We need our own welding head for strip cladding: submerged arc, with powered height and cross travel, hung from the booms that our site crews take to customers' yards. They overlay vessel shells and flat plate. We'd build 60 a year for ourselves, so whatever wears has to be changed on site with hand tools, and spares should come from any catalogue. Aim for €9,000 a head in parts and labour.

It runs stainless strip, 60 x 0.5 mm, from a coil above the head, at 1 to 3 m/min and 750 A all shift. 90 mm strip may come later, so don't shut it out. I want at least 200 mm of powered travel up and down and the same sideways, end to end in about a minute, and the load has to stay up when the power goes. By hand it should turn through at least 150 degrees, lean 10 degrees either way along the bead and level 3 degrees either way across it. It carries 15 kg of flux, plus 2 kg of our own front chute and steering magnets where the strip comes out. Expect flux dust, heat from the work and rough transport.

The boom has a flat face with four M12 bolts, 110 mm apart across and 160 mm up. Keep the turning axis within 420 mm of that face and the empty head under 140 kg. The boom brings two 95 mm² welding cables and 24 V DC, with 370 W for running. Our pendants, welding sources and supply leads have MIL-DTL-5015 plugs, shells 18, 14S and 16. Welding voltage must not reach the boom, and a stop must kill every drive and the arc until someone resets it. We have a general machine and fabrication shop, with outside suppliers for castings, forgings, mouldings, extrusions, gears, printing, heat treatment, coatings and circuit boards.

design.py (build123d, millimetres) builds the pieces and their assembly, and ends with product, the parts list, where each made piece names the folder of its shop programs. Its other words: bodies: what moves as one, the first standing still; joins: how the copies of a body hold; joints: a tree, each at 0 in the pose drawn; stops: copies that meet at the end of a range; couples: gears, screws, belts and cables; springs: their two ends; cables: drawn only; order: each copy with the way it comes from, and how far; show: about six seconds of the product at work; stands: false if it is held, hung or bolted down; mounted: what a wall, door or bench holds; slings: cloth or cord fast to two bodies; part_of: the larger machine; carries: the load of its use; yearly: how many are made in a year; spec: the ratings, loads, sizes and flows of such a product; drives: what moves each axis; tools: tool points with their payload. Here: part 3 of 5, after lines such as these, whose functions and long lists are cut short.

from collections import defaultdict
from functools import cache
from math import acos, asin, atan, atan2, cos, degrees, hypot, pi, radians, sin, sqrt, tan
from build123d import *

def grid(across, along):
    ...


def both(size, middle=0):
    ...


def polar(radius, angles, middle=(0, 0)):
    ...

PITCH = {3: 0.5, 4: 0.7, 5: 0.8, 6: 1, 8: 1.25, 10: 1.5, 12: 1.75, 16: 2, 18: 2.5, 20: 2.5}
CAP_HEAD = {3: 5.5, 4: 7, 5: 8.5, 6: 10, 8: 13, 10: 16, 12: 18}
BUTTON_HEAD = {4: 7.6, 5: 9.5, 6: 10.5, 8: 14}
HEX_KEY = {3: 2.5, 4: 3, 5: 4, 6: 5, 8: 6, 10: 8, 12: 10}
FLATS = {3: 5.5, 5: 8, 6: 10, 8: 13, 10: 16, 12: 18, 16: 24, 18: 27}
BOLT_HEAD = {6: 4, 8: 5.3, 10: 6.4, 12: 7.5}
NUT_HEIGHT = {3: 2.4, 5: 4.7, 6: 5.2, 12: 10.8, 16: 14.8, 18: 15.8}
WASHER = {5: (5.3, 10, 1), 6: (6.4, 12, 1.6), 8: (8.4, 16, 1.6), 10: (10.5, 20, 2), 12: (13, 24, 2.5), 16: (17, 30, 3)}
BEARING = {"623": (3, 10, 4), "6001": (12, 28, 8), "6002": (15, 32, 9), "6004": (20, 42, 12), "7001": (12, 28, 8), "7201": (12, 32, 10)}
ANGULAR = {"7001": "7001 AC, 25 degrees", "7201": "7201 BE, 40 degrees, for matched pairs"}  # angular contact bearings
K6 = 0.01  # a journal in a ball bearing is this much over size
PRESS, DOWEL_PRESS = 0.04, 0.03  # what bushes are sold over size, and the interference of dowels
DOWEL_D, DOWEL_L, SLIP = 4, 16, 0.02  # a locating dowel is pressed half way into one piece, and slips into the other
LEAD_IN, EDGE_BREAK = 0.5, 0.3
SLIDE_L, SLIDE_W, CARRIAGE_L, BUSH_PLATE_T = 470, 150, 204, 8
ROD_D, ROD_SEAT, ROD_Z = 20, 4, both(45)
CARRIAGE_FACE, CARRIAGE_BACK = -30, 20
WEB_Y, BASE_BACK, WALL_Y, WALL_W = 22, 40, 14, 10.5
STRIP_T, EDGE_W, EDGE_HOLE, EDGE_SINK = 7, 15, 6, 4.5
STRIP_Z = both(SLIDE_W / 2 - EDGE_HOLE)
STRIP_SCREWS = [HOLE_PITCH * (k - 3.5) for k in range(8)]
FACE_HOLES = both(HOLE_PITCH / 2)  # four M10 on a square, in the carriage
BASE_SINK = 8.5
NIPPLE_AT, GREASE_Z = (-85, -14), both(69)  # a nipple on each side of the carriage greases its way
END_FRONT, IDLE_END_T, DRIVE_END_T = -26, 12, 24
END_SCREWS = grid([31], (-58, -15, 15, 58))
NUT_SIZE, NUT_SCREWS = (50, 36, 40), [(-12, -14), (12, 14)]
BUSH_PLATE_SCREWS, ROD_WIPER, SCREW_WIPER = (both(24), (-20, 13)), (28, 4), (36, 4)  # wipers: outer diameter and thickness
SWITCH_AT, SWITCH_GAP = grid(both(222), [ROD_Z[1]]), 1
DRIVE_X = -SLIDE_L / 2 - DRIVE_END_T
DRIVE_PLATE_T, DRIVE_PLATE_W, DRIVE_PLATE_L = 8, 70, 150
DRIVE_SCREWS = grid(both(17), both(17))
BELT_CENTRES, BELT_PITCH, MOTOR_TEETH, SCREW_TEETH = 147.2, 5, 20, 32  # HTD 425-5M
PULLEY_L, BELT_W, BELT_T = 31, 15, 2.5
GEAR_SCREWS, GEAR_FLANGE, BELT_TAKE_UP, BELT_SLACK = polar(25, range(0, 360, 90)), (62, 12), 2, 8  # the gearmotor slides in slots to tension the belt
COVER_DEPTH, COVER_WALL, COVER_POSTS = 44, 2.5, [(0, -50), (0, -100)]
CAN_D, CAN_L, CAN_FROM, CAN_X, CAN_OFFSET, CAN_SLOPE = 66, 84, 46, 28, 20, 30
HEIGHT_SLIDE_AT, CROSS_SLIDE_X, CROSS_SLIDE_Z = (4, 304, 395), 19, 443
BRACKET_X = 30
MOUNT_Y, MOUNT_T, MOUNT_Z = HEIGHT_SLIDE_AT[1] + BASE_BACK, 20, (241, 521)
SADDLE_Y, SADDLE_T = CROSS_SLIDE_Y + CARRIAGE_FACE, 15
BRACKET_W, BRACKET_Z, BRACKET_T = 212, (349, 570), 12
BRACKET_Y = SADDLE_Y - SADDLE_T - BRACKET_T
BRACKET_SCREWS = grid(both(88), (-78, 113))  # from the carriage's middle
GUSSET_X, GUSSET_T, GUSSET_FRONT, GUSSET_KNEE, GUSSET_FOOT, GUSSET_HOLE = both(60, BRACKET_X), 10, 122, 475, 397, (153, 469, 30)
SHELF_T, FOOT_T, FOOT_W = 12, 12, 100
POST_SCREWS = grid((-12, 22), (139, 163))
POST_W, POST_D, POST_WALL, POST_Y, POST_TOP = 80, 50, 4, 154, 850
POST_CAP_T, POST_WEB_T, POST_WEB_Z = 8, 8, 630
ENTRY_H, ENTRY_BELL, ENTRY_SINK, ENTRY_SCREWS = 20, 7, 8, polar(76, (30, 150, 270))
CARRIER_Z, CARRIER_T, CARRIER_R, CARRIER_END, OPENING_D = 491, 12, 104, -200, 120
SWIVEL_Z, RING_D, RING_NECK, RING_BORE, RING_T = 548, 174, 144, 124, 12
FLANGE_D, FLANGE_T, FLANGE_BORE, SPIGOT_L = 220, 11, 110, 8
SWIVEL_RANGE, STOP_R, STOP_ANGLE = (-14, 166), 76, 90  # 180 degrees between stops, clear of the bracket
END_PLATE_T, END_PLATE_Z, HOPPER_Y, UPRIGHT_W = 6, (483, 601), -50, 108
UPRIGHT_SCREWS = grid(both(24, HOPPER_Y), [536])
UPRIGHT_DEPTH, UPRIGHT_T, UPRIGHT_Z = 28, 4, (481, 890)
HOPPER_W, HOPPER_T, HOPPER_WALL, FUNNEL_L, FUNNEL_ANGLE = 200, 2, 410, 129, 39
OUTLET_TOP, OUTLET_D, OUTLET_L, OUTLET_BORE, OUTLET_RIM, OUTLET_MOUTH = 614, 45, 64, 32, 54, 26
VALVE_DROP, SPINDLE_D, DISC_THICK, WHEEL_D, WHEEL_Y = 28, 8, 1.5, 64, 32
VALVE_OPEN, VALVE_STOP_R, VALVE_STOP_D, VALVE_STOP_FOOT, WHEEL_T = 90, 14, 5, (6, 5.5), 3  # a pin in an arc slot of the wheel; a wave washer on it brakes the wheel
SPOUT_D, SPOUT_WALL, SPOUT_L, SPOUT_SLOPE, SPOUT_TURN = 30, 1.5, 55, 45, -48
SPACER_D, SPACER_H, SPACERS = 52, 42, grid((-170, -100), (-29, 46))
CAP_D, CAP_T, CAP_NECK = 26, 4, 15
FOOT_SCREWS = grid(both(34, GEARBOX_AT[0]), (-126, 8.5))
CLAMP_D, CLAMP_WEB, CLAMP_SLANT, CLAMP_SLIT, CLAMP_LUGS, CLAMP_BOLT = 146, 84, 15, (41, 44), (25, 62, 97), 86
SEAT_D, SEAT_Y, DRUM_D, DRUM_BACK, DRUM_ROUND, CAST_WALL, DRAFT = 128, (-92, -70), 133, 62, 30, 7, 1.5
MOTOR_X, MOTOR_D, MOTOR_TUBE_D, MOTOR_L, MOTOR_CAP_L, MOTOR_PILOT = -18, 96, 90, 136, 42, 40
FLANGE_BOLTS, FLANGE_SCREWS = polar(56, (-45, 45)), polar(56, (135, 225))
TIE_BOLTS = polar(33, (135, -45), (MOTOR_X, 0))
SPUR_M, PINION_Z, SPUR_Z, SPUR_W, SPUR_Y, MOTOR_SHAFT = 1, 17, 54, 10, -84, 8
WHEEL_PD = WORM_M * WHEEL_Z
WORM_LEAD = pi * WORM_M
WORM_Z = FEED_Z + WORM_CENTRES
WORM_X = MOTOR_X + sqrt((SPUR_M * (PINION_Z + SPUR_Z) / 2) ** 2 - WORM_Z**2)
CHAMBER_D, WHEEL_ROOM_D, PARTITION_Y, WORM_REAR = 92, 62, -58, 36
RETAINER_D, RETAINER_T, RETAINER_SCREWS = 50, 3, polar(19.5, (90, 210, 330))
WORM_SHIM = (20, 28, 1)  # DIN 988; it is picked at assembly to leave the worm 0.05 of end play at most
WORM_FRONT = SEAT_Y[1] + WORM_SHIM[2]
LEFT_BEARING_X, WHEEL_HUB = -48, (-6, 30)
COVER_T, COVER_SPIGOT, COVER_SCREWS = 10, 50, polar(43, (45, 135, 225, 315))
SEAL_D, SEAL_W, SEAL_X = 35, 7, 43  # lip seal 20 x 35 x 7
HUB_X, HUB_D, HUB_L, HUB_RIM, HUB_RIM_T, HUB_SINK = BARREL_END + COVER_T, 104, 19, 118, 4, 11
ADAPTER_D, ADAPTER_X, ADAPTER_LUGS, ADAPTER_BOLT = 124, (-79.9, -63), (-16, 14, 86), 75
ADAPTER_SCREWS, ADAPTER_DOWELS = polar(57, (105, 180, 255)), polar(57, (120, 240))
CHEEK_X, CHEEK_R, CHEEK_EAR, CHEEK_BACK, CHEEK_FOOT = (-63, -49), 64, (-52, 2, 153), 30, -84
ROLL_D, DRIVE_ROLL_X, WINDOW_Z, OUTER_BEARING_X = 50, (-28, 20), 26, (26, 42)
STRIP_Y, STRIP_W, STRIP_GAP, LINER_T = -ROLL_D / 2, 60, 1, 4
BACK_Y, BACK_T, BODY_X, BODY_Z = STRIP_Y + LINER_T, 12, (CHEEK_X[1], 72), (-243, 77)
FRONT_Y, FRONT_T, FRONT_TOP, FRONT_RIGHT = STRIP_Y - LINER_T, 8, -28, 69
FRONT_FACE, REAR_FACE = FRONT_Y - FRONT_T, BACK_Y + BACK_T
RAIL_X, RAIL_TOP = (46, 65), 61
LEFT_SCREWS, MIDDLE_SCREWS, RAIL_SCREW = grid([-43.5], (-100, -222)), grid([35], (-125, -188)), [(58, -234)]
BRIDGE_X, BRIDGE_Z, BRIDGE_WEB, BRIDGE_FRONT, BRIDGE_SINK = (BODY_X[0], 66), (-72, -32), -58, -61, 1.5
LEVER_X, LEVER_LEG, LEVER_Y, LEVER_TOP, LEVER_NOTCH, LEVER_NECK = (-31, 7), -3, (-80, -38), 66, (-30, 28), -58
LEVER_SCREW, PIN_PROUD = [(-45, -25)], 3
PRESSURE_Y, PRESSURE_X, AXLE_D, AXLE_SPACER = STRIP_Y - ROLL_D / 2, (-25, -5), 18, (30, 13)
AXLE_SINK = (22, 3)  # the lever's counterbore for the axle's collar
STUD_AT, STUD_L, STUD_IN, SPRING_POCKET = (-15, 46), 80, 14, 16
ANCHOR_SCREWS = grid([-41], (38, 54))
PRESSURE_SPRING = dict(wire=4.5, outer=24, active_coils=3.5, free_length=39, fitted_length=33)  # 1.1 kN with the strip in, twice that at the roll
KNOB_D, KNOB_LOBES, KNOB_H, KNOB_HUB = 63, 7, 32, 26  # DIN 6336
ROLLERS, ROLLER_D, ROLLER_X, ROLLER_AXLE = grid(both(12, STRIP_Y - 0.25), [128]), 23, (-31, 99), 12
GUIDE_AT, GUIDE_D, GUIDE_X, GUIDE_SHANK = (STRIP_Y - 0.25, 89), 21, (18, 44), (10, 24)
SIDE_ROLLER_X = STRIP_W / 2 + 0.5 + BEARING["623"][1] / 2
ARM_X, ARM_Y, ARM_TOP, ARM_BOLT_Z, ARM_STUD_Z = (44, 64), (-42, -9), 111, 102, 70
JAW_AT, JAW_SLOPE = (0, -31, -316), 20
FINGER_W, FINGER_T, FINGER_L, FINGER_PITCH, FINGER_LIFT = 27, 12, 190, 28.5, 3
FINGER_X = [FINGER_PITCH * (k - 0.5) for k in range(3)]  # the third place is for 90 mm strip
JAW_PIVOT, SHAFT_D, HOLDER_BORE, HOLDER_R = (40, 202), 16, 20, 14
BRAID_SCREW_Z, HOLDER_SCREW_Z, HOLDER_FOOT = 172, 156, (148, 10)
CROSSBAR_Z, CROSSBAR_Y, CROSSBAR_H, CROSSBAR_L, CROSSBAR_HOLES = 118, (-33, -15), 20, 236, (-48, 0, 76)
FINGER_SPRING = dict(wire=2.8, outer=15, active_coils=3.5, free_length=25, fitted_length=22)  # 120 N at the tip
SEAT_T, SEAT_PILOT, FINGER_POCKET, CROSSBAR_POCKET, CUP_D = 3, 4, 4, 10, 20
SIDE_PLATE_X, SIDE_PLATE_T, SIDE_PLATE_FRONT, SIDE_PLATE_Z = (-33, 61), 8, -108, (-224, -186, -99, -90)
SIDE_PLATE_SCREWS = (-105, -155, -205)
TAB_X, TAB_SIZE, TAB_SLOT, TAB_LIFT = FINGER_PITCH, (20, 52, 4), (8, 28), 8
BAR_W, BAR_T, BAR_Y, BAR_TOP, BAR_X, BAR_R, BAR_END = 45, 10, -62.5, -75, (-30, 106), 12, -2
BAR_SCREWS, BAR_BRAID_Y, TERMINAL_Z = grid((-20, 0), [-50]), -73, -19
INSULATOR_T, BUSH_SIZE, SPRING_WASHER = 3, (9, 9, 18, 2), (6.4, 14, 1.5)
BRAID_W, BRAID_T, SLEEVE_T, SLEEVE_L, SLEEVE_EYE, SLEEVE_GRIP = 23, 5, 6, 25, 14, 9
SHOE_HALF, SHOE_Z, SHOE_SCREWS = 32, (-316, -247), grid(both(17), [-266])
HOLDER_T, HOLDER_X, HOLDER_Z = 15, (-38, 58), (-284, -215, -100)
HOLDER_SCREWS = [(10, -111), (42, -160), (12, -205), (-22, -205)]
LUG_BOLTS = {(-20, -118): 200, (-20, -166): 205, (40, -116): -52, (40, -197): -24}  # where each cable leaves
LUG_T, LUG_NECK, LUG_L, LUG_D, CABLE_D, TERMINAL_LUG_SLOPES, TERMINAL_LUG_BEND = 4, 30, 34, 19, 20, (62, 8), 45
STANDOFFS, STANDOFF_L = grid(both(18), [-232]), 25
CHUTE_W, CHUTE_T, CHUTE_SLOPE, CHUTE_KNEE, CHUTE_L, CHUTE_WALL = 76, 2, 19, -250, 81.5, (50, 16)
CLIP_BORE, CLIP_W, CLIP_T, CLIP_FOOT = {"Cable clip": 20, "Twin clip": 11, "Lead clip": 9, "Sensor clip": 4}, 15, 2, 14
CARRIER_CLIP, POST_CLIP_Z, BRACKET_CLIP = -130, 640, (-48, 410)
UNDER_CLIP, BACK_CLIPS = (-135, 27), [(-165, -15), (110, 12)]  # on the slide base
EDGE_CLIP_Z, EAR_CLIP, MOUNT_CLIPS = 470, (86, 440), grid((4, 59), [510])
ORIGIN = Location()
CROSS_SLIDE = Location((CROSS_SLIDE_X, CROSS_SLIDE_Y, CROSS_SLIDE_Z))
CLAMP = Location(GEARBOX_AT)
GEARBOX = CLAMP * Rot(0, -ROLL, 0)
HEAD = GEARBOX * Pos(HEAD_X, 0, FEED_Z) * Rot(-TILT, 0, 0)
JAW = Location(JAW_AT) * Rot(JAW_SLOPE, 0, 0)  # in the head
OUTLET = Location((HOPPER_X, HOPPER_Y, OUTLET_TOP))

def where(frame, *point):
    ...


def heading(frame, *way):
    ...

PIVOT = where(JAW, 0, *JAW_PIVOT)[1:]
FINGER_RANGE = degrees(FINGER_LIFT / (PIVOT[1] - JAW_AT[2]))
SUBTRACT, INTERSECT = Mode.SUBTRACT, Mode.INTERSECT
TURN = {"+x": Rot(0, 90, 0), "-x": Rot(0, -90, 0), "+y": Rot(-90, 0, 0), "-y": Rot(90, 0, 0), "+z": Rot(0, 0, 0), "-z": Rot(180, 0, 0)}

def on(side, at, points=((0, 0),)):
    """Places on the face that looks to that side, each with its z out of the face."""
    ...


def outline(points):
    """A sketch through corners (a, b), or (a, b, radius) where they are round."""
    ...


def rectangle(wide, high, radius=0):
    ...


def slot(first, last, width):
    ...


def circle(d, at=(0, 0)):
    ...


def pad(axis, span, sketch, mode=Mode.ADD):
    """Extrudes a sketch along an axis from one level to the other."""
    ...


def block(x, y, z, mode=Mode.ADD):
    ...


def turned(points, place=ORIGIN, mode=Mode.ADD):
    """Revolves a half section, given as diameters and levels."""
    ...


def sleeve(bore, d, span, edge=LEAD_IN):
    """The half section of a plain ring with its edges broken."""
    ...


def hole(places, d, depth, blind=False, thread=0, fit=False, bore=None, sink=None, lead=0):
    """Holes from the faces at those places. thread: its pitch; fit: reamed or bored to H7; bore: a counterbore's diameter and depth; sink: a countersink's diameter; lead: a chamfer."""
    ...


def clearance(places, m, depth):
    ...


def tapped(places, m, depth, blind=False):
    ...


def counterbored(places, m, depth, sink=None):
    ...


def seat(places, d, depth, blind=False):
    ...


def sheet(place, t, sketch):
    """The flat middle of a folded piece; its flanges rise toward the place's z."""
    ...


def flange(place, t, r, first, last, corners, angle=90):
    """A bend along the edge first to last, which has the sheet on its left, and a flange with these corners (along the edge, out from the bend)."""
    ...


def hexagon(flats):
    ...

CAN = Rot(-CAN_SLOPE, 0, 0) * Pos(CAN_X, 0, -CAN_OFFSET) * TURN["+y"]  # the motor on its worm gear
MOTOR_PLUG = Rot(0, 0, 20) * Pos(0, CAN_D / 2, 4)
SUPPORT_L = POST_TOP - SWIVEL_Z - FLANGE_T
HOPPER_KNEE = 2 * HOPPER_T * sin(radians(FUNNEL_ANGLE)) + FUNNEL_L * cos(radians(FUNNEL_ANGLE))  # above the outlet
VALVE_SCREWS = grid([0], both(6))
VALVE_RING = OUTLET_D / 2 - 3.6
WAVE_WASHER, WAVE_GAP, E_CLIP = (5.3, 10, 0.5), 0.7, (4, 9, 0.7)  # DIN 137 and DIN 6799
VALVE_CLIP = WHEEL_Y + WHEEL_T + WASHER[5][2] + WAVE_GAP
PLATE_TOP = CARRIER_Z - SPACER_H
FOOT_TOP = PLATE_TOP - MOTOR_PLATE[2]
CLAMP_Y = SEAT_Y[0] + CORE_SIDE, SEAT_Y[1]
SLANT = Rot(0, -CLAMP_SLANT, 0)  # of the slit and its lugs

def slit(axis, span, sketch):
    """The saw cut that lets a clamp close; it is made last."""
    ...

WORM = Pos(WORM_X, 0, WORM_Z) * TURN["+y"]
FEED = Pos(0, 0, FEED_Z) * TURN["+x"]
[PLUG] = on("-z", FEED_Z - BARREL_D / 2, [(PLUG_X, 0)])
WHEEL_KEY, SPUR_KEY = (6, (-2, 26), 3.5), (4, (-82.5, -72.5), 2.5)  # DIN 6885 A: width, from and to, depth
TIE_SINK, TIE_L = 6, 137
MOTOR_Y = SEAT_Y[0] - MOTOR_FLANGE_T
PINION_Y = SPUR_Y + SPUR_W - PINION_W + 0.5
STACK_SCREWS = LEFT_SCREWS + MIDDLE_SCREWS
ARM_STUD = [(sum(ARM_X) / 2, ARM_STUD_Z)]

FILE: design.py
AXLE_END = LEVER_X[1] + AXLE_SPACER[1] + NUT_HEIGHT[18] + 2


def make_roll_axle():
    with BuildPart() as axle:
        d, tip, collar, floor = 15 + K6, PRESSURE_X[0] + 0.5, AXLE_SINK[0] - 0.2, LEVER_LEG + AXLE_SINK[1]
        turned([(0, tip), (d, tip, LEAD_IN), (d, PRESSURE_X[1]), (20, PRESSURE_X[1]), (20, PRESSURE_X[1] + 0.5), (collar, PRESSURE_X[1] + 0.5), (collar, floor), (AXLE_D - 0.02, floor), (AXLE_D - 0.02, AXLE_END, 1.6), (0, AXLE_END)])
        tapped(on("-z", tip), 6, 15, blind=True)
    return axle.part


def make_pressure_roll():
    with BuildPart() as roll:
        (left, right), (_, bore, width) = PRESSURE_X, BEARING["6002"]
        turned([(bore, left, LEAD_IN), (ROLL_D, left, 1), (ROLL_D, right, 1), (bore, right, LEAD_IN), (bore, right - width), (27, right - width), (27, left + width), (bore, left + width)])
    return roll.part


def make_axle_spacer():
    with BuildPart() as spacer:
        turned(sleeve(AXLE_D + 0.5, AXLE_SPACER[0], (0, AXLE_SPACER[1])))
    return spacer.part


def make_spring(wire, outer, fitted_length, **_):
    with BuildPart() as spring:
        turned(sleeve(outer - 2 * wire, outer, (0, fitted_length), 0))
    return spring.part


def make_pressure_spring():
    return make_spring(**PRESSURE_SPRING)


def make_finger_spring():
    return make_spring(**FINGER_SPRING)


KNOB_THREAD = 20  # the stud bottoms in it before the spring is overstressed


def make_star_knob():  # bought
    with BuildPart() as knob:
        turned([(0, 0), (KNOB_HUB, 0), (KNOB_HUB + 2, 13), (KNOB_D, 17, 2), (KNOB_D, KNOB_H - 4, 2.5), (KNOB_D - 24, KNOB_H - 1), (0, KNOB_H)])
        for centre in polar(KNOB_D / 2 + 10.5, [116 + 360 * k / KNOB_LOBES for k in range(KNOB_LOBES)]):
            pad("z", (0, KNOB_H), circle(30, centre), SUBTRACT)
        hole(on("-z", 0), 10, KNOB_THREAD)
        hole(on("+z", KNOB_H), 6, 1)
    return knob.part


def make_roller_axle():
    with BuildPart() as axle:
        d, root, end = ROLLER_AXLE - 0.1, CHEEK_X[1], ROLLER_X[1] + 0.6
        turned([(0, root - 13), (10, root - 13, 1), (10, root - 3), (7.7, root - 3), (7.7, root), (19, root, LEAD_IN), (19, ROLLER_X[0], LEAD_IN), (d, ROLLER_X[0]), (d, end, LEAD_IN), (0, end)])
        for side in (-1, 1):  # spanner flats
            block((8.5 * side, 10 * side), both(10), (root + 2, root + 12), SUBTRACT)
        tapped(on("+z", end), 6, 15, blind=True)
    return axle.part


SLEEVE_LENGTH = (ROLLER_X[1] - ROLLER_X[0]) / 2


def make_roller_sleeve():
    with BuildPart() as roller:
        turned(sleeve(ROLLER_AXLE, ROLLER_D, (0, SLEEVE_LENGTH)))
    return roller.part


def make_side_guide():
    with BuildPart() as guide:
        d, end = GUIDE_SHANK[0] - 0.03, GUIDE_X[1] + GUIDE_SHANK[1]
        turned([(0, GUIDE_X[0]), (GUIDE_D, GUIDE_X[0], 1), (GUIDE_D, GUIDE_X[1], LEAD_IN), (d, GUIDE_X[1]), (d, end, LEAD_IN), (0, end)])
        hole(on("+y", GUIDE_D / 2, [(0, SIDE_ROLLER_X)]), 3 - DOWEL_PRESS, GUIDE_D, fit=True)
        slit("x", both(GUIDE_D), rectangle(both(2.1), (GUIDE_X[0] - 1, SIDE_ROLLER_X + 5.5)))
    return guide.part


def make_guide_arm():
    with BuildPart() as arm:
        (front, back), middle = ARM_Y, sum(ARM_X) / 2
        pad("x", ARM_X, outline([(front, RAIL_TOP + 2.5), (front + 2.5, RAIL_TOP), (BACK_Y, RAIL_TOP), (BACK_Y, BODY_Z[1] + 3.5, 3.5), (back, BODY_Z[1] + 3.5), (back, ARM_TOP, 3), (front, ARM_TOP, 3)]))
        hole(on("+x", ARM_X[1], [GUIDE_AT]), GUIDE_SHANK[0], ARM_X[1] - ARM_X[0], fit=True)
        clearance(on("-y", front, [(middle, ARM_BOLT_Z)]), 8, GUIDE_AT[0] - front)
        tapped(on("+y", back, [(middle, ARM_BOLT_Z)]), 8, back - GUIDE_AT[0])
        clearance(on("-y", front, ARM_STUD), 6, BACK_Y - front)
        slit("x", ARM_X, rectangle(both(1, GUIDE_AT[0]), (GUIDE_AT[1], ARM_TOP + 1)))
    return arm.part


# ================================================================ jaws
def make_side_plate():
    with BuildPart() as plate:
        bottom, knee, brow, top = SIDE_PLATE_Z
        seat_ends = [where(JAW, 0, CROSSBAR_Y[1], CROSSBAR_Z + z)[1:] for z in (13, -12)]
        pad("x", both(SIDE_PLATE_T / 2), outline([(FRONT_FACE, top), (-62, top), (SIDE_PLATE_FRONT, brow, 3), (SIDE_PLATE_FRONT, knee), *seat_ends, (seat_ends[1][0] + 8, bottom), (FRONT_FACE, bottom)]))
        hole(on("+x", SIDE_PLATE_T / 2, [PIVOT]), SHAFT_D, SIDE_PLATE_T, fit=True)
        tapped(on("+y", FRONT_FACE, grid([0], SIDE_PLATE_SCREWS)), 5, 10, blind=True)
        tapped([JAW * p for p in on("-y", CROSSBAR_Y[1], [(0, CROSSBAR_Z)])], 5, 10, blind=True)
    return plate.part


JAW_X = SIDE_PLATE_X[0] - SIDE_PLATE_T / 2, SIDE_PLATE_X[1] + SIDE_PLATE_T / 2


def make_finger_shaft():
    with BuildPart() as shaft:
        (left, right), d = JAW_X, SHAFT_D - 0.04
        turned([(0, left - 20), (12, left - 20, 1.2), (12, left - 3), (9.4, left - 3), (9.4, left), (d, left, LEAD_IN), (d, right), (19, right), (19, right + 5), (30, right + 5, 1), (30, right + 32, 2), (0, right + 32)])  # the nut tightens on the shoulder, and leaves the fingers free
    return shaft.part


def make_shaft_spacer():
    with BuildPart() as spacer:
        turned(sleeve(SHAFT_D + 0.2, 25, both(FINGER_PITCH / 2)))
    return spacer.part


def make_holder_bush():
    with BuildPart() as bush:
        turned(sleeve(SHAFT_D + 0.1, HOLDER_BORE + 0.08, both(FINGER_PITCH / 2)))
    return bush.part


def make_finger_holder():
    with BuildPart() as holder:
        (y, z), (foot, thick) = JAW_PIVOT, HOLDER_FOOT
        pad("x", both(FINGER_W / 2), outline([(FINGER_T, foot), (FINGER_T + thick, foot), (FINGER_T + thick, foot + 19, 5.5), (FINGER_T + 22, foot + 19), (y + HOLDER_R, z - 12, 10), (y + HOLDER_R, z + HOLDER_R, HOLDER_R - 1),
                                              (y - HOLDER_R, z + HOLDER_R, HOLDER_R - 1), (y - HOLDER_R, z - 6, 5.5), (FINGER_T, FINGER_L)]))
        seat(on("+x", FINGER_W / 2, [JAW_PIVOT]), HOLDER_BORE, FINGER_W)
        tapped(on("-y", FINGER_T, [(0, BRAID_SCREW_Z)]), 6, 13, blind=True)
        clearance(on("-y", FINGER_T, [(0, HOLDER_SCREW_Z)]), 5, thick)
    return holder.part


def make_finger():
    with BuildPart() as finger:
        land = (STRIP_Y - JAW_AT[1]) / cos(radians(JAW_SLOPE))
        pad("x", both(FINGER_W / 2), outline([(0, 0), (land, 0), (FINGER_T, (FINGER_T - land) / tan(radians(JAW_SLOPE))), (FINGER_T, FINGER_L), (0, FINGER_L)]))
        clearance(on("-y", 0, [(0, BRAID_SCREW_Z)]), 6, FINGER_T)
        tapped(on("+y", FINGER_T, [(0, HOLDER_SCREW_Z)]), 5, FINGER_T)
        hole(on("-y", 0, [(0, CROSSBAR_Z)]), CUP_D + 0.5, FINGER_POCKET)
    return finger.part


CUP_H = FINGER_POCKET - CROSSBAR_Y[1] - radians(FINGER_RANGE) * (JAW_PIVOT[1] - CROSSBAR_Z + CUP_D / 2 - 1)


def make_spring_cup():  # its rim meets the crossbar and ends the finger's lift, however the spring is set
    with BuildPart() as cup:
        room = FINGER_SPRING["outer"] + 0.6
        turned([(8, 0), (CUP_D, 0, 0.3), (CUP_D, CUP_H, 0.3), (room, CUP_H, 0.3), (room, SEAT_T), (8, SEAT_T)])
    return cup.part


def make_spring_seat():
    with BuildPart() as cup:
        d, pilot = FINGER_SPRING["outer"], FINGER_SPRING["outer"] - 2 * FINGER_SPRING["wire"] - 0.6
        turned([(0, -SEAT_T), (d, -SEAT_T, 0.3), (d, 0), (pilot, 0), (pilot, SEAT_PILOT, LEAD_IN), (0, SEAT_PILOT)])
    return cup.part


def make_crossbar():
    with BuildPart() as bar:
        t = CROSSBAR_Y[1] - CROSSBAR_Y[0]
        block(both(CROSSBAR_L / 2, sum(SIDE_PLATE_X) / 2), CROSSBAR_Y, both(CROSSBAR_H / 2))
        clearance(on("+y", CROSSBAR_Y[1], grid(SIDE_PLATE_X, [0])), 5, t)
        hole(on("+y", CROSSBAR_Y[1], grid(FINGER_X, [0])), 8, t, thread=PITCH[8], bore=(FINGER_SPRING["outer"] + 1, CROSSBAR_POCKET))
        tapped(on("+y", CROSSBAR_Y[1], grid(CROSSBAR_HOLES, [0])), 6, t)
        tapped(on("+y", CROSSBAR_Y[1], [(TAB_X, 0)]), 5, t)
    return bar.part


def make_chute_tab():
    with BuildPart() as tab:
        wide, long, t = TAB_SIZE
        pad("y", (-t, 0), rectangle(both(wide / 2), (10 - long, 10), 1))
        pad("y", (-t, 0), slot((0, -14), (0, -14 - TAB_SLOT[1] + TAB_SLOT[0]), TAB_SLOT[0]), SUBTRACT)
        clearance(on("-y", -t), 5, t)
    return tab.part


def make_tab_spacer():  # bought
    with BuildPart() as spacer:
        turned(sleeve(5.3, 10, (0, TAB_LIFT), 0))
    return spacer.part


def make_current_bar():
    with BuildPart() as bar:
        left, right = BAR_X
        pad("y", both(BAR_W / 2, BAR_Y), outline([(left, BAR_TOP), (right - BAR_T, BAR_TOP, BAR_R), (right - BAR_T, BAR_END), (right, BAR_END), (right, BAR_TOP - BAR_T, BAR_R + BAR_T), (left, BAR_TOP - BAR_T)]))
        tapped(on("+z", BAR_TOP, grid(FINGER_X, [BAR_BRAID_Y])), 6, BAR_T)
        hole(on("+z", BAR_TOP, BAR_SCREWS), BUSH_SIZE[0] + 0.1, BAR_T)
        clearance(on("+x", right, [(BAR_Y, TERMINAL_Z)]), 16, BAR_T)
    return bar.part


def make_bar_insulator():
    with BuildPart() as plate:
        block((BAR_X[0] - 2, BAR_X[0] + 68), (BRIDGE_FRONT + 1, FRONT_FACE - 1), (BAR_TOP, BAR_TOP + INSULATOR_T))
        clearance(on("+z", BAR_TOP + INSULATOR_T, BAR_SCREWS), 6, INSULATOR_T)
    return plate.part


def make_screw_bush():
    with BuildPart() as bush:
        d, length, rim, t = BUSH_SIZE
        turned([(6.4, -length), (d, -length, 0.3), (d, 0), (rim, 0), (rim, t), (6.4, t)])
    return bush.part


FERRULES = Pos(0, BAR_BRAID_Y, BAR_TOP), JAW * Pos(0, 0, BRAID_SCREW_Z) * Rot(90, 0, 0) * Rot(0, 0, 180)  # on the bar and on the finger

def make_braid():  # bought
    with BuildPart() as braid:
        ends = [where(ferrule, 0, -SLEEVE_EYE, SLEEVE_T / 2)[1:] for ferrule in FERRULES]
        with BuildSketch() as arch:
            with BuildLine(mode=Mode.PRIVATE) as middle:
                Spline(ends[0], (-101, -67), (-115, -72), (-121, -90), (-114, -113), ends[1], tangents=((-1, 0), heading(JAW, 0, 0, -1)[1:]))
            with BuildLine():
                sides = [[(middle.edge() @ (k / 16)) + (middle.edge() % (k / 16)).cross(Vector(0, 0, s * BRAID_T / 2)) for k in range(17)] for s in (-1, 1)]
                for side in sides:
                    Spline(*side)
                for k in (0, -1):
                    Line(sides[0][k], sides[1][k])
            make_face()
        pad("x", both(BRAID_W / 2), arch.sketch)
        for ferrule in FERRULES:
            pad("x", both(BRAID_W / 2), outline([where(ferrule, 0, y, z)[1:] for y, z in ferrule_pocket()]))
    return braid.part


def ferrule_pocket():
    (mouth, floor), (low, high) = (-SLEEVE_EYE, SLEEVE_GRIP - SLEEVE_EYE), both(BRAID_T / 2, SLEEVE_T / 2)
    return [(mouth, low), (floor, low), (floor, high), (mouth, high)]


def make_braid_ferrule():  # bought, pressed onto the braid
    with BuildPart() as ferrule:
        pad("y", (-SLEEVE_EYE, SLEEVE_L - SLEEVE_EYE), rectangle(both(FINGER_W / 2), (0, SLEEVE_T), 1))
        pad("x", both(BRAID_W / 2), outline(ferrule_pocket()), SUBTRACT)
        clearance(on("+z", SLEEVE_T), 6, SLEEVE_T)
    return ferrule.part


HOLDER_Y = REAR_FACE + INSULATOR_T, REAR_FACE + INSULATOR_T + HOLDER_T


def make_shoe_insulator():
    with BuildPart() as plate:
        block((HOLDER_X[0] - 3, HOLDER_X[1] + 3), (REAR_FACE, HOLDER_Y[0]), (BODY_Z[0], HOLDER_Z[2] + 3))
        clearance(on("+y", HOLDER_Y[0], HOLDER_SCREWS), 6, INSULATOR_T)
    return plate.part


def make_shoe_holder():
    with BuildPart() as holder:
        (left, right), (bottom, waist, top) = HOLDER_X, HOLDER_Z
        pad("y", HOLDER_Y, outline([(left, top, 4), (right, top, 4), (right, waist, 8), (SHOE_HALF, waist - 26, 12), (SHOE_HALF, bottom, 2), (-SHOE_HALF, bottom, 2), (-SHOE_HALF, waist - 6, 12), (left, waist, 8)]))
        hole(on("+y", HOLDER_Y[1], HOLDER_SCREWS), BUSH_SIZE[0] + 0.1, HOLDER_T)
        tapped(on("+y", HOLDER_Y[1], LUG_BOLTS), 12, HOLDER_T)
        tapped(on("+y", HOLDER_Y[1], STANDOFFS), 6, HOLDER_T)
        counterbored(on("+y", HOLDER_Y[1], SHOE_SCREWS), 8, HOLDER_T, 6)
    return holder.part


def make_fixed_shoe():
    with BuildPart() as shoe:
        bottom, top = SHOE_Z
        pad("x", both(SHOE_HALF), outline([(STRIP_Y + 2, top), (HOLDER_Y[0], top), (HOLDER_Y[0], HOLDER_Z[0] - 2), (STRIP_Y + 7, bottom), (STRIP_Y, bottom), (STRIP_Y, top - 6)]))
        tapped(on("+y", HOLDER_Y[0], SHOE_SCREWS), 8, 13, blind=True)
    return shoe.part


def lug_barrel(bend):
    """Its z runs along the barrel, toward the cable."""
    return Pos(LUG_NECK, 0, 0.5) * Rot(0, -bend, 0) * Pos(0, 0, LUG_D / 2) * TURN["+x"]


def make_lug(m, bend=0):  # bought
    with BuildPart() as lug:
        pad("z", (0, LUG_T), circle(m + 13))
        pad("z", (0, LUG_T), outline([(0, -m / 2 - 6.5), (LUG_NECK, -7), (LUG_NECK, 7), (0, m / 2 + 6.5)]))
        turned([(0, -3), (LUG_D - 6, -3), (LUG_D, 3), (LUG_D, LUG_L), (13.5, LUG_L), (13.5, 8), (0, 8)], lug_barrel(bend))
        pad("y", both(5), outline([(LUG_NECK - 8, 1), (LUG_NECK, 1), (LUG_NECK + 3, 6), (LUG_NECK - 1, 11)]))
        hole(on("+z", LUG_T), m + 1, LUG_T)
    return lug.part


def make_standoff():  # bought
    with BuildPart() as standoff:
        pad("z", (0, STANDOFF_L), hexagon(17))
        pad("z", (-10, 0), circle(6))
        hole(on("+z", STANDOFF_L), 6, 11)
    return standoff.part


CHUTE_Y = HOLDER_Y[1] + STANDOFF_L
CHUTE = Pos(0, CHUTE_Y - CHUTE_T, CHUTE_KNEE) * Rot(-CHUTE_SLOPE, 0, 0) * Pos(0, 2 * CHUTE_T, 0) * TURN["-y"]


def make_rear_chute():
    with BuildPart() as chute:
        half = CHUTE_W / 2 - 2 * CHUTE_T
        sheet(CHUTE, CHUTE_T, rectangle(both(half), (-CHUTE_L, 0)))
        deep, shallow, wall = *CHUTE_WALL, CHUTE_L - 4
        flange(CHUTE, CHUTE_T, CHUTE_T, (half, -CHUTE_L), (half, -4), [(wall - 12, deep - 3, 3), (wall - 24, deep - 3, 3), (0, shallow, 2)])
        flange(CHUTE, CHUTE_T, CHUTE_T, (-half, -4), (-half, -CHUTE_L), [(wall, shallow, 2), (24, deep - 3, 3), (12, deep - 3, 3)])
        flange(CHUTE, CHUTE_T, CHUTE_T, (half, 0), (-half, 0), [(2 * half, 30, 5), (0, 30, 5)], CHUTE_SLOPE)
        clearance(on("+y", CHUTE_Y + CHUTE_T, STANDOFFS), 6, CHUTE_T)
    return chute.part


# ================================================================ standard parts
@cache
def make_screw(head, m, length):
    with BuildPart() as screw:
        tip = min(0.12 * m, 0.6)
        top = {"cap": m, "hex": BOLT_HEAD.get(m), "button": 0.55 * m, "pan": 0.78 * m}.get(head, 0)
        heads = {"cap": [(m, 0), (CAP_HEAD.get(m), 0), (CAP_HEAD.get(m), m, m / 12)], "countersunk": [(m, -0.62 * m), (2.24 * m, 0)], "button": [(m, 0), (BUTTON_HEAD.get(m), 0), (BUTTON_HEAD.get(m), 0.1 * m), (1.4 * m, 0.35 * m), (0.8 * m, top)],
                 "pan": [(m, 0), (2 * m - 0.4 * (m < 4), 0), (2 * m - 0.4 * (m < 4), 0.35 * m), (1.15 * m, top)]}
        turned([(0, -length), (m, -length, tip), *heads.get(head, [(m, 0)]), (0, top if head in heads else 0)])
        if head == "hex":
            hex_head(m, top)
        elif head == "pan":
            block(both(0.5 * m), both(0.1 * m), (0.35 * m, top), SUBTRACT)
            block(both(0.1 * m), both(0.5 * m), (0.35 * m, top), SUBTRACT)
        elif head != "rod":
            pad("z", (top - 0.45 * m, top), hexagon(HEX_KEY[m] if head == "cap" else m / 2 if head == "set" else 0.62 * m), SUBTRACT)
    return screw.part


def hex_head(m, height):
    with BuildPart() as head:
        pad("z", (0, height), hexagon(FLATS[m]))
        corner, edge = FLATS[m] * 1.16, FLATS[m] * 0.055
        turned([(0, 0), (FLATS[m] - 0.1, 0), (corner, edge), (corner, height - edge), (FLATS[m] - 0.1, height), (0, height)], mode=INTERSECT)
    add(head.part)


@cache
def make_nut(m, height):
    with BuildPart() as nut:
        hex_head(m, height)
        hole(on("+z", height), m, height)
    return nut.part


@cache
def make_ring(bore, d, t):
    with BuildPart() as ring:
        turned(sleeve(bore, d, (0, t), 0))
    return ring.part


@cache
def make_dowel(d, length):
    with BuildPart() as dowel:
        turned([(0, 0), (d, 0, d / 10), (d, length, d / 10), (0, length)])
    return dowel.part


def make_bearing(size, ring):
    bore, d, width = BEARING[size]
    race = bore + 0.32 * (d - bore)
    return make_ring(*{"inner": (bore, race), "outer": (race + 0.6, d), "whole": (bore, d)}[ring], width)


# ================================================================ where each copy stands, in the order of assembly
at, bodies, joins, standard = defaultdict(list), defaultdict(list), [], {}
SCREWS = {"cap": ("cap screw", "ISO4762"), "hex": ("bolt", "ISO4017"), "button": ("button screw", "ISO7380"), "pan": ("pan screw", "ISO7045"),
          "countersunk": ("countersunk screw", "ISO10642"), "set": ("set screw", "ISO4026"), "rod": ("stud", "ROD")}
WIDE_WASHER = {4: (4.3, 15, 1.25), 6: (6.4, 17, 3), 10: (10.5, 25, 1.5)}  # fender washers; M6 to DIN 7349
THIN_NUT = {8: 4}
FINISH = {"black": "blackened steel", "bright": "zinc steel", "brass": "brass"}


def stock(name, bought, look=None):
    """Enters a standard part in the parts list, and gives its name."""
    name = f"{look} {name}" if look else name
    name = name[0].upper() + name[1:]
    standard[name] = {"bought": bought, **({"finish": FINISH[look]} if look else {})}
    return name


class Bench:
    """Puts pieces together in one frame and keeps the steps. A piece comes from the side named, or else along its own z."""

    def __init__(self, frame, body, look=None):
        self.frame, self.body, self.look, self.steps = frame, body, look, []

    def carries_on(self, other):
        """Goes on with another bench's work, in this frame."""
        self.steps = other.steps
        return self

    def copy(self, name, place=ORIGIN, body=None):
        at[name].append(self.frame * place)
        bodies[body or self.body].append(f"{name}-{len(at[name])}")
        return bodies[body or self.body][-1]

    def step(self, copies, side, travel, **how):
        way = heading(self.frame * (TURN[side] if isinstance(side, str) else side), 0, 0, 1)
        self.steps.append({"put": copies, **({} if not self.steps else how if "path" in how else {"from": way, "travel": travel, **how})})

    def put(self, name, places=ORIGIN, side=None, travel=60, body=None, weld=(), press=(), **how):
        places = [places] if isinstance(places, Location) else places
        copies = [self.copy(name, place, body) for place in places]
        joins.extend([copy, other, kind] for copy in copies for kind, others in (("weld", weld), ("press", press)) for other in others)
        self.step(copies, side or places[0], travel, **how)
        return copies

    def mount(self, name, group, side, travel, **how):
        self.steps.append({"group": name, "steps": group.steps})
        self.step([f"@{name}"], side, travel, **how)

    def washers(self, m, places, wide=False, body=None, **how):
        """Lays the washers, and gives the places on top of them."""
        size = (WIDE_WASHER if wide else WASHER)[m]
        name = stock(f"wide washer M{m}", "steel washer {} x {} x {}".format(*size)) if wide else stock(f"washer M{m}", f"ISO7089 M{m}")
        self.put(name, places, travel=40, body=body, **how)
        return [place * Pos(0, 0, size[2]) for place in places]

    def screws(self, head, m, length, places, look=None, body=None, locked=False, **how):
        kind, norm = SCREWS[head]
        name = stock(f"{kind} M{m}x{length}", f"{norm} M{m}x{length}" + " with locking patch" * locked, look or (self.look if head in ("cap", "countersunk") else None))
        return self.put(name, places, travel=length + 12, body=body, **how)

    def nuts(self, m, places, look=None, thin=False, body=None):
        return self.put(stock(f"{'thin ' * thin}nut M{m}", f"{'ISO4035' if thin else 'ISO4032'} M{m}", look), places, travel=40, body=body)

    def bearing(self, size, place, turning, standing, side=None, travel=40):
        """A ball bearing whose inner ring goes with the first body; gives the inner and the outer ring."""
        kind = "angular contact ball bearing {}, {} x {} x {}".format(ANGULAR[size], *BEARING[size]) if size in ANGULAR else f"BEARING {size}"
        rings = [self.copy(stock(f"bearing {size} {ring}", kind), place, body) for ring, body in (("inner", turning), ("outer", standing))]
        self.step(rings, side or place, travel)
        return rings

    def dowels(self, places, piece):
        """They are pressed into the piece, and stand half their length out of its face."""
        self.put(stock("dowel", f"ISO2338 {DOWEL_D}x{DOWEL_L}"), [place * Pos(0, 0, -DOWEL_L / 2) for place in places], travel=20, press=[piece])

    def clips(self, *names):
        for kind, place in (CLIPS[name] for name in names):
            seat_at = self.frame.inverse() * place * TURN["+y"]
            self.put(kind, self.frame.inverse() * place, seat_at, 30)
            self.screws("cap", 5, 10, self.washers(5, [seat_at * Pos(0, 0, CLIP_T)]))


def clip(kind, frame, point, out, toward):
    """A clip that is screwed to a face at that point, with its loop to one side."""
    return kind, frame * Location(Plane(point, Vector(out).cross(Vector(toward)), toward))


X, Y, Z, NOWHERE = (1, 0, 0), (0, 1, 0), (0, 0, 1), (0, 0, 0)
LEFT, FRONT, DOWN = (-1, 0, 0), (0, -1, 0), (0, 0, -1)
CLIPS = {
    "carrier": clip("Lead clip", ORIGIN, (CARRIER_CLIP, CARRIER_R, CARRIER_Z + CARRIER_T / 2), Y, DOWN),
    "post": clip("Lead clip", ORIGIN, (-POST_W / 2, POST_Y, POST_CLIP_Z), LEFT, Z),
    "bracket": clip("Lead clip", ORIGIN, (BRACKET_CLIP[0], BRACKET_Y, BRACKET_CLIP[1]), FRONT, LEFT),
    "under slide": clip("Lead clip", CROSS_SLIDE, (*UNDER_CLIP, -SLIDE_W / 2), DOWN, LEFT),
    "slide left": clip("Twin clip", CROSS_SLIDE, (BACK_CLIPS[0][0], BASE_BACK, BACK_CLIPS[0][1]), Y, Z),
    "slide right": clip("Sensor clip", CROSS_SLIDE, (BACK_CLIPS[1][0], BASE_BACK, BACK_CLIPS[1][1]), Y, Z),
    "edge": clip("Cable clip", ORIGIN, (HEIGHT_SLIDE_AT[0] - SLIDE_W / 2, MOUNT_Y + MOUNT_T / 2, EDGE_CLIP_Z), LEFT, Y),
    "ear": clip("Lead clip", ORIGIN, (EAR_CLIP[0], MOUNT_Y + MOUNT_T, EAR_CLIP[1]), Y, X),
    **{f"top {k}": clip("Cable clip", ORIGIN, (x, MOUNT_Y + MOUNT_T, z), Y, Z) for k, (x, z) in enumerate(MOUNT_CLIPS, 1)},
}


def pressed(*pairs):
    joins.extend([*pair, "press"] for pair in pairs)


def along_x(x=0, y=0, z=0):
    return Pos(x, y, z) * TURN["+x"]


def fit_slide(bench, name, setting, fixings, drive_turn=ORIGIN, motor_turn=ORIGIN, clips=()):
    """One slide unit, built on what carries it; gives the frame of its motor's can."""
    fixed, moving, screw, rotor = bench.body, f"{name} carriage", f"{name} screw", f"{name} rotor"
    end, base = SLIDE_L / 2, Bench(bench.frame, fixed)
    base.put("Slide base")
    base.put("Limit switch", on("+y", BASE_BACK, SWITCH_AT), travel=30)
    base.clips(*clips)
    bench.mount(f"{name} base", base, "-y", 60)
    bench.screws("cap", 10, 25, on("-y", WEB_Y + BASE_SINK, grid(fixings, FACE_HOLES)))
    bench.put("Edge strip", [Rot(0, angle, 0) * Pos(0, WALL_Y, STRIP_Z[1]) for angle in (0, 180)], "-y")
    bench.screws("cap", 4, 12, on("-y", WALL_Y - STRIP_T + EDGE_SINK, grid(STRIP_SCREWS, STRIP_Z)))

    runner, middle = Bench(bench.frame, moving), Pos(setting, 0, 0)
    runner.put("Carriage", middle)
    runner.put("Bush spacer", on("+x", setting, grid([0], ROD_Z)), travel=CARRIAGE_L)
    for side, out, x in zip(("+x", "-x"), ("-x", "+x"), both(CARRIAGE_L / 2, setting)):
        runner.put("Rod bush", on(side, x, grid([0], ROD_Z)), out)
        [face] = on(out, x)
        runner.put("Screw wiper", face, travel=20)
        plate = runner.put("Bush plate", face)
        runner.put("Rod wiper", [face * p for p in on("+z", BUSH_PLATE_T - 0.5, grid(ROD_Z, [0]))], travel=20, press=plate)
        runner.screws("cap", 4, 12, [face * p for p in on("+z", BUSH_PLATE_T - EDGE_SINK, grid(*BUSH_PLATE_SCREWS))])
    runner.put("Lead nut", middle, "+y")
    runner.screws("cap", 6, 12, [middle * p for p in on("-y", CARRIAGE_FACE + 6.5, NUT_SCREWS)])
    for side, z in zip(("-z", "+z"), both(SLIDE_W / 2)):
        runner.put("Grease nipple", middle * on(side, z, [NIPPLE_AT])[0], travel=20)
    runner.put("Guide rod", on("+x", 0, grid([0], ROD_Z)), travel=SLIDE_L, body=fixed)
    [spindle] = runner.put("Lead screw", drive_turn * along_x(), travel=SLIDE_L, body=screw)
    pressed((runner.bearing("6001", along_x(end + 0.5), screw, fixed)[0], spindle))
    bench.mount(f"{name} runner", runner, "-x", SLIDE_L + 30)

    bench.put("Drive end", Pos(-end, 0, 0) * Rot(0, 180, 0), "-x", 80)
    bench.screws("cap", 8, 25, on("-x", DRIVE_X + 8.5, grid([0], ROD_Z)))
    bench.screws("cap", 6, 30, on("-x", DRIVE_X + 6.5, END_SCREWS))
    for x in (DRIVE_X + BEARING["7201"][2], DRIVE_X):  # back to back; the anvil bears on the screw's far end, which is still open
        pressed((bench.bearing("7201", along_x(x), screw, fixed, "-x", 60)[0], spindle))
    bench.put("Idle end", Pos(end, 0, 0), "+x")
    bench.screws("countersunk", 8, 25, on("+x", end + IDLE_END_T, grid([0], ROD_Z)))
    bench.screws("countersunk", 6, 25, on("+x", end + IDLE_END_T, END_SCREWS))

    kit = Bench(bench.frame * drive_turn * Pos(DRIVE_X, 0, 0), fixed)
    gear = Pos(0, 0, -BELT_CENTRES) * motor_turn
    can = gear * CAN * Pos(0, 0, CAN_FROM)
    kit.put("Drive plate")
    kit.step([kit.copy("Slide gearbox", gear), kit.copy("Slide motor", can), kit.copy("Slide motor plug", can * MOTOR_PLUG), kit.copy("Slide motor shaft", gear * along_x(), rotor)], "+x", 60)
    kit.screws("button", 6, 20, kit.washers(6, [gear * p for p in on("-x", -DRIVE_PLATE_T, GEAR_SCREWS)]))
    bench.mount(f"{name} gearmotor", kit, "-x", 70)
    bench = Bench(kit.frame, fixed).carries_on(bench)
    bench.screws("countersunk", 6, 20, on("-x", -DRIVE_PLATE_T, DRIVE_SCREWS))
    belt = Bench(kit.frame, fixed)
    belt.step([belt.copy("Screw pulley", along_x(), screw), belt.copy("Pulley", gear * along_x(), rotor)], "-x", 40)
    belt.steps.append({"put": [belt.copy("Belt")], "in_place": "wound"})
    bench.mount(f"{name} belt drive", belt, "-x", 50)
    for body, z in ((screw, 0), (rotor, -BELT_CENTRES)):
        bench.screws("cap", 6, 16, bench.washers(6, on("-x", -PULLEY_L, [(0, z)]), True, body), body=body, locked=True)
    bench.put("Belt cover", Pos(-DRIVE_PLATE_T, 0, 0), "-x")
    bench.screws("cap", 4, 50, on("-x", -DRIVE_PLATE_T - COVER_DEPTH, COVER_POSTS))
    return kit.frame * can


def build_bracket():
    bench = Bench(ORIGIN, "cross carriage")
    plate = bench.put("Bracket plate", Pos(BRACKET_X, BRACKET_Y, CROSS_SLIDE_Z))
    gussets = bench.put("Bracket gusset", [Pos(x, 0, 0) for x in GUSSET_X], "-y", weld=plate)
    bench.put("Bracket shelf", Pos(0, 0, BRACKET_Z[1]), weld=plate + gussets)
    bench.clips("bracket")
    bench.put("Saddle", Pos(BRACKET_X, SADDLE_Y, CROSS_SLIDE_Z), "+y")
    bench.screws("cap", 12, 25, on("-y", BRACKET_Y, [(BRACKET_X + x, CROSS_SLIDE_Z + z) for x, z in BRACKET_SCREWS]))
    bench.mount("support", build_support(), "+z", 60)
    for place in on("-z", BRACKET_Z[1] - SHELF_T, POST_SCREWS):
        bench.screws("cap", 10, 25, bench.washers(10, [place]))
    return bench


def build_support():
    bench, foot = Bench(ORIGIN, "cross carriage"), Pos(0, 0, SWIVEL_Z + FLANGE_T)
    ring = bench.put("Collar flange", Pos(0, 0, SWIVEL_Z))
    collar = bench.put("Collar", foot, weld=ring)
    tube = bench.put("Support tube", foot, travel=80, weld=ring + collar)
    web = bench.put("Post web", Pos(0, 0, POST_TOP), "+y", weld=tube)
    post = bench.put("Post", Pos(0, POST_Y, BRACKET_Z[1] + FOOT_T), "+y", weld=web)
    bench.put("Post foot", Pos(0, 0, BRACKET_Z[1]), "+y", 90, weld=post)
    bench.put("Post cap", Pos(0, 0, POST_TOP), weld=tube + web + post)
    bench.put(stock("stop pin", "ISO2338 6x16"), Pos(*polar(STOP_R, [STOP_ANGLE])[0], SWIVEL_Z + FLANGE_T - 16), "-z", 30, press=ring)
    bench.put("Support liner", foot, travel=SUPPORT_L + 20)
    bench.put("Entry ring", Pos(0, 0, POST_TOP + POST_CAP_T))
    bench.screws("cap", 5, 20, bench.washers(5, on("+z", POST_TOP + POST_CAP_T + ENTRY_H - ENTRY_SINK, ENTRY_SCREWS)))
    bench.clips("post")
    return bench


SPOUT = OUTLET * Pos(0, 0, -OUTLET_L) * Rot(0, 0, SPOUT_TURN) * Rot(0, -SPOUT_SLOPE, 0)
VALVE = OUTLET * Pos(0, 0, -VALVE_DROP) * TURN["+y"] * Rot(0, 0, -90)


def build_hopper():
    bench, sides = Bench(ORIGIN, "carrier"), []
    outlet = bench.put("Hopper outlet", OUTLET)
    for angle in range(0, 360, 90):
        sides += bench.put("Hopper side", OUTLET * Pos(0, 0, HOPPER_KNEE) * Rot(0, 0, angle) * Pos(0, HOPPER_W / 2, 0) * TURN["-y"], Rot(0, 0, angle) * TURN["+y"], weld=outlet + sides[-1:] + sides[:1] * (angle == 270))
    bench.put("Spout", SPOUT, "-z", weld=outlet)
    bench.put("Hopper upright", Pos(CARRIER_END - END_PLATE_T, 0, 0), "+x", weld=sides[3:])
    stop = VALVE * Pos(-VALVE_STOP_R, 0, 0)
    bench.put("Valve stop", stop, travel=20, press=outlet)
    spindle = Bench(VALVE, "valve")
    spindle.put("Valve spindle")
    spindle.put(stock("valve seal", "ORING 5.5x1.5"), Pos(0, 0, VALVE_RING), travel=30)
    bench.mount("valve spindle", spindle, "+y", 70)
    bench = Bench(VALVE, "valve").carries_on(bench)
    bench.put("Valve disc", side="+x", travel=580)
    bench.screws("pan", 3, 5, on("+x", DISC_THICK, VALVE_SCREWS), locked=True)
    bench.put("Valve wheel", Pos(0, 0, WHEEL_Y), "+z", 12)
    bench.screws("cap", 4, 8, bench.washers(4, on("+z", WHEEL_Y + WHEEL_T), True), locked=True)
    bench = Bench(stop, "carrier").carries_on(bench)
    bench.put(stock("wave washer", "DIN137 M5"), bench.washers(5, on("+z", WHEEL_Y + WHEEL_T)), travel=15)
    bench.put(stock("E-clip", f"DIN6799 {E_CLIP[0]}"), Pos(0, 0, VALVE_CLIP), "-x", 12)
    return bench


MESH = degrees(atan2(WORM_Z, MOTOR_X - WORM_X))  # from the worm to the motor
WORM_SPIN = MESH + 180 / SPUR_Z
OUTPUT = FEED * Rot(0, 0, -degrees(WORM_LEAD * (90 - WORM_SPIN) / 360 / (WHEEL_PD / 2)))
MOTOR = on("-y", MOTOR_Y, [(MOTOR_X, 0)])[0]


def build_feed_unit():
    bench, spin = Bench(GEARBOX, "gearbox"), WORM * Rot(0, 0, WORM_SPIN)
    bench.put("Gearbox housing")
    rear = bench.bearing("7001", WORM * Pos(0, 0, WORM_REAR), "worm", "gearbox", "-y", 150)

    output = Bench(GEARBOX * OUTPUT, "feed shaft")
    [shaft] = output.put("Output shaft")
    output.put(stock("wheel key", "key DIN 6885 A 6 x 6 x 28"), Pos(10 - WHEEL_KEY[2], 0, 0), "+x", 20)
    output.put("Worm wheel", travel=100)
    for level, side in ((WHEEL_HUB[1], "+z"), (LEFT_BEARING_X, "-z")):  # both are pressed on at the bench; their outer rings slide into housing and cover
        pressed((output.bearing("6004", Pos(0, 0, level), "feed shaft", "gearbox", side, 60)[0], shaft))
    bench.mount("output shaft", output, "+x", 130)
    cover = Bench(GEARBOX * FEED, "gearbox")
    cover.put("Lip seal", Pos(0, 0, SEAL_X), "-z", press=cover.put("Output cover"))
    bench.mount("output cover", cover, "+x", 60)
    bench.put("Insulating hub", FEED * Pos(0, 0, HUB_X))
    bench.screws("cap", 6, 30, bench.washers(6, [FEED * p for p in on("+z", HUB_X + HUB_L - HUB_SINK, COVER_SCREWS)]))
    bench.put("Coupling", OUTPUT, body="feed shaft")

    [worm] = bench.put("Worm", spin, "-y", 150, "worm", lead=WORM_LEAD, at=where(GEARBOX * WORM, 0, 0, 0))
    pressed((bench.bearing("7001", WORM * Pos(0, 0, WORM_FRONT), "worm", "gearbox", "-y")[0], worm), (rear[0], worm))
    bench.put("Worm plug", on("+y", DRUM_BACK, [(WORM_X, WORM_Z)]), travel=20)
    bench.put(stock("worm shim", "steel washer DIN 988, shim ring {} x {} x {}".format(*WORM_SHIM)), on("-y", WORM_FRONT, [(WORM_X, WORM_Z)]), travel=40)
    bench.put(stock("spur key", "key DIN 6885 A 4 x 4 x 10"), spin * Pos(6 - SPUR_KEY[2], 0, 0), spin * TURN["+x"], 8, "worm")
    [retainer] = on("-y", SEAT_Y[1], [(WORM_X, WORM_Z)])
    bench.put("Bearing retainer", retainer)
    bench.screws("countersunk", 4, 12, [retainer * p for p in on("+z", RETAINER_T, RETAINER_SCREWS)])
    bench.put("Spur wheel", spin * Pos(0, 0, SPUR_Y), "-y", body="worm")
    bench.screws("cap", 4, 10, bench.washers(4, on("-y", SPUR_Y, [(WORM_X, WORM_Z)]), True, "worm"), body="worm", locked=True)
    bench.screws("button", 8, 10, [PLUG * Pos(0, 0, -1.5)])

    clamp, middle = Bench(ORIGIN, "carrier"), sum(CLAMP_Y) / 2
    clamp.put("Clamp foot", Pos(0, 0, FOOT_TOP), weld=clamp.put("Gearbox clamp", CLAMP))
    bench.mount("gearbox clamp", clamp, "-y", 120)
    clamp = Bench(CLAMP, "carrier").carries_on(bench)
    clamp.screws("set", 6, 12, on("-z", 0.5 - CLAMP_D / 2, [(0, middle)]), locked=True)
    clamp.screws("cap", 10, 35, [SLANT * p for p in on("-z", CLAMP_LUGS[0], [(CLAMP_BOLT, middle)])])

    bench.put("Motor flange", on("-y", SEAT_Y[0]))
    bench.screws("countersunk", 6, 20, on("-y", MOTOR_Y + 0.2, FLANGE_SCREWS))
    bench.screws("hex", 6, 20, bench.washers(6, on("-y", MOTOR_Y, FLANGE_BOLTS)))
    motor = Bench(GEARBOX, "gearbox")
    motor.step([motor.copy("Feed motor", MOTOR), motor.copy("Motor end plug", MOTOR), motor.copy("Feed armature", MOTOR, "armature")], "-y", 0)
    motor.put("Pinion", Pos(MOTOR_X, PINION_Y, 0) * TURN["+y"] * Rot(0, 0, MESH - 180), body="armature", press=["Feed armature-1"])
    bench.mount("feed motor", motor, "-y", 60)
    bench.put("Motor through bolt", on("-y", MOTOR_Y - MOTOR_L + TIE_SINK, TIE_BOLTS), travel=150)

    bench = Bench(ORIGIN, "carrier").carries_on(bench)
    bench.put("Motor plate", Pos(0, 0, PLATE_TOP))
    bench.screws("cap", 10, 30, bench.washers(10, on("+z", PLATE_TOP, FOOT_SCREWS)))
    bench.put("Insulating spacer", on("+z", PLATE_TOP, SPACERS))
    return bench


def build_carrier():
    bench, top = Bench(ORIGIN, "carrier"), CARRIER_Z + CARRIER_T
    plate = bench.put("Carrier", Pos(0, 0, CARRIER_Z))
    bench.put("Swivel ring", Pos(0, 0, SWIVEL_Z), weld=plate)
    end = bench.put("Carrier end", Pos(CARRIER_END, 0, 0), "-x", weld=plate)
    bench.put("Carrier gusset", Pos(CARRIER_END, HOPPER_Y, top), weld=plate + end)
    bench.put("Throat bush", Pos(0, 0, CARRIER_Z), travel=80)
    bench.clips("carrier")
    bench.mount("feed unit", build_feed_unit(), "-z", 60)
    bench.put("Insulating cap", on("+z", top, SPACERS), travel=20)
    bench.screws("cap", 10, 70, bench.washers(10, on("+z", top + CAP_T, SPACERS)))
    bench.mount("hopper", build_hopper(), "-x", 60)
    bench.screws("cap", 6, 20, on("+x", CARRIER_END, UPRIGHT_SCREWS))
    bench.nuts(6, bench.washers(6, on("-x", CARRIER_END - END_PLATE_T - UPRIGHT_T, UPRIGHT_SCREWS)))
    return bench


def insulated_screws(bench, places, hot=False):
    """Where they get hot, a wide washer spreads the load on the bush and a spring washer makes up for its set."""
    bench.put("Screw bush", places, travel=20)
    places = bench.washers(6, [place * Pos(0, 0, BUSH_SIZE[3]) for place in places], wide=hot)
    if hot:
        bench.put(stock("spring washer", "conical spring washer DIN 6796, 6 mm"), places, travel=40)
    bench.screws("cap", 6, 35 if hot else 30, [place * Pos(0, 0, SPRING_WASHER[2] * hot) for place in places])


def build_cheek():
    bench, middle = Bench(HEAD, "head"), sum(ADAPTER_X) / 2
    bench.put("Cheek")
    bench.put("Anchor", side="+x")
    bench.screws("cap", 6, 20, on("-x", CHEEK_X[0] + 6.5, ANCHOR_SCREWS))
    ring = Bench(HEAD, "head")
    ring.dowels(on("+x", ADAPTER_X[1], ADAPTER_DOWELS), *ring.put("Adapter ring"))
    bench.mount("adapter ring", ring, "-x", 40)
    bench.screws("cap", 5, 16, on("+x", CHEEK_X[1] - 5.5, ADAPTER_SCREWS))
    bench.screws("cap", 8, 30, on("-z", ADAPTER_LUGS[0], [(middle, ADAPTER_BOLT)]))
    bench.bearing("6004", along_x(CHEEK_X[1] - BEARING["6004"][2]), "feed shaft", "head")
    return bench


def build_side_guide(side):
    bench = Bench(HEAD * on(side, 0, [GUIDE_AT])[0], "head")
    guide = bench.put("Side guide")
    bench.put(stock("guide roller", "BEARING 623"), on("+y", -BEARING["623"][2] / 2, [(0, SIDE_ROLLER_X)]), "-z", 30)  # its outer ring turns with the strip; drawn in one piece
    bench.put(stock("guide pin", "ISO2338 3x20"), on("+y", -10, [(0, SIDE_ROLLER_X)]), travel=30, press=guide)
    return bench


SPRING_Y = FINGER_POCKET - SEAT_T  # where a finger's spring starts


def fit_jaws(bench):
    front = Bench(HEAD, "head", "bright")
    front.put("Front plate")
    front.put("Side plate", [Pos(x, 0, 0) for x in SIDE_PLATE_X], "-y")
    front.screws("countersunk", 5, 16, on("+y", FRONT_Y - 0.2, grid(SIDE_PLATE_X, SIDE_PLATE_SCREWS)))
    bench.mount("front plate", front, "-y", 60)
    bench.screws("cap", 6, 25, bench.washers(6, on("-y", FRONT_FACE, STACK_SCREWS)))
    bench.screws("cap", 5, 25, on("-y", FRONT_FACE, RAIL_SCREW))
    for k, x in enumerate(FINGER_X[:2], 1):
        finger = Bench(HEAD * JAW * Pos(x, 0, 0), f"finger {k}", "bright")
        finger.put("Holder bush", along_x(0, *JAW_PIVOT), press=finger.put("Finger holder"))
        finger.put("Finger", side="-y")
        finger.screws("cap", 5, 25, finger.washers(5, on("+y", FINGER_T + HOLDER_FOOT[1], [(0, HOLDER_SCREW_Z)])))
        bench.mount(f"finger {k}", finger, "-y", 90)
    bench.put("Shaft spacer", along_x(FINGER_X[2], *PIVOT), "-y", 80)
    bench.put("Finger shaft", along_x(0, *PIVOT), travel=140)
    bench.nuts(12, bench.washers(12, on("-x", JAW_X[0], [PIVOT])))

def fit_crossbar(bench):
    jaw, far = Bench(HEAD * JAW, "head", "bright").carries_on(bench), SPRING_Y - FINGER_SPRING["fitted_length"]
    for k, x in enumerate(FINGER_X[:2], 1):
        jaw.put("Spring cup", on("-y", FINGER_POCKET, [(x, CROSSBAR_Z)]), body=f"finger {k}")
        jaw.put("Finger spring", on("-y", SPRING_Y, [(x, CROSSBAR_Z)]))
        jaw.put("Spring seat", on("+y", far, [(x, CROSSBAR_Z)]), "-y")
    studs, adjusters = grid(SIDE_PLATE_X, [CROSSBAR_Z]), grid(FINGER_X, [CROSSBAR_Z])
    jaw.screws("rod", 5, 35, on("-y", CROSSBAR_Y[1] + 9 - 35, studs))
    jaw.put("Crossbar", Pos(0, 0, CROSSBAR_Z), "-y")
    jaw.nuts(5, jaw.washers(5, on("-y", CROSSBAR_Y[0], studs)))
    jaw.screws("set", 8, 16, on("-y", far - SEAT_T - 16, adjusters), "bright")
    jaw.nuts(8, on("-y", CROSSBAR_Y[0], adjusters), thin=True)
    tab = [(TAB_X, CROSSBAR_Z)]
    jaw.put("Tab spacer", on("-y", CROSSBAR_Y[0], tab))
    jaw.put("Chute tab", Pos(TAB_X, CROSSBAR_Y[0] - TAB_LIFT, CROSSBAR_Z), "-y")
    jaw.screws("cap", 5, 25, on("-y", CROSSBAR_Y[0] - TAB_LIFT - TAB_SIZE[2], tab))


def build_lever():
    bench, axle, (left, right), width = Bench(HEAD, "lever", "bright"), along_x(0, PRESSURE_Y), PRESSURE_X, BEARING["6002"][2]
    bench.put("Lever")
    bench.screws("cap", 5, 10, on("+x", LEVER_X[1], LEVER_SCREW))
    [pin] = bench.put("Roll axle", axle, "-x", 70)
    bench.put("Axle spacer", axle * Pos(0, 0, LEVER_X[1]))
    bench.put("Axle nut", axle * Pos(0, 0, LEVER_X[1] + AXLE_SPACER[1]))
    roll = Bench(HEAD * axle, "pressure roll")
    roll.put("Pressure roll")
    pressed((roll.bearing("6002", Pos(0, 0, right - width), "lever", "pressure roll")[0], pin))
    roll.put(stock("support washer", "support washer DIN 988 15 x 21 x 2"), Pos(0, 0, left + width), "-z", body="lever")
    pressed((roll.bearing("6002", Pos(0, 0, left), "lever", "pressure roll", "-z")[0], pin))
    bench.mount("pressure roll", roll, "-x", 40)
    bench.screws("cap", 6, 16, bench.washers(6, on("-x", left, [(PRESSURE_Y, 0)]), True), locked=True)
    return bench


SPRING_FOOT = LEVER_Y[0] + SPRING_POCKET
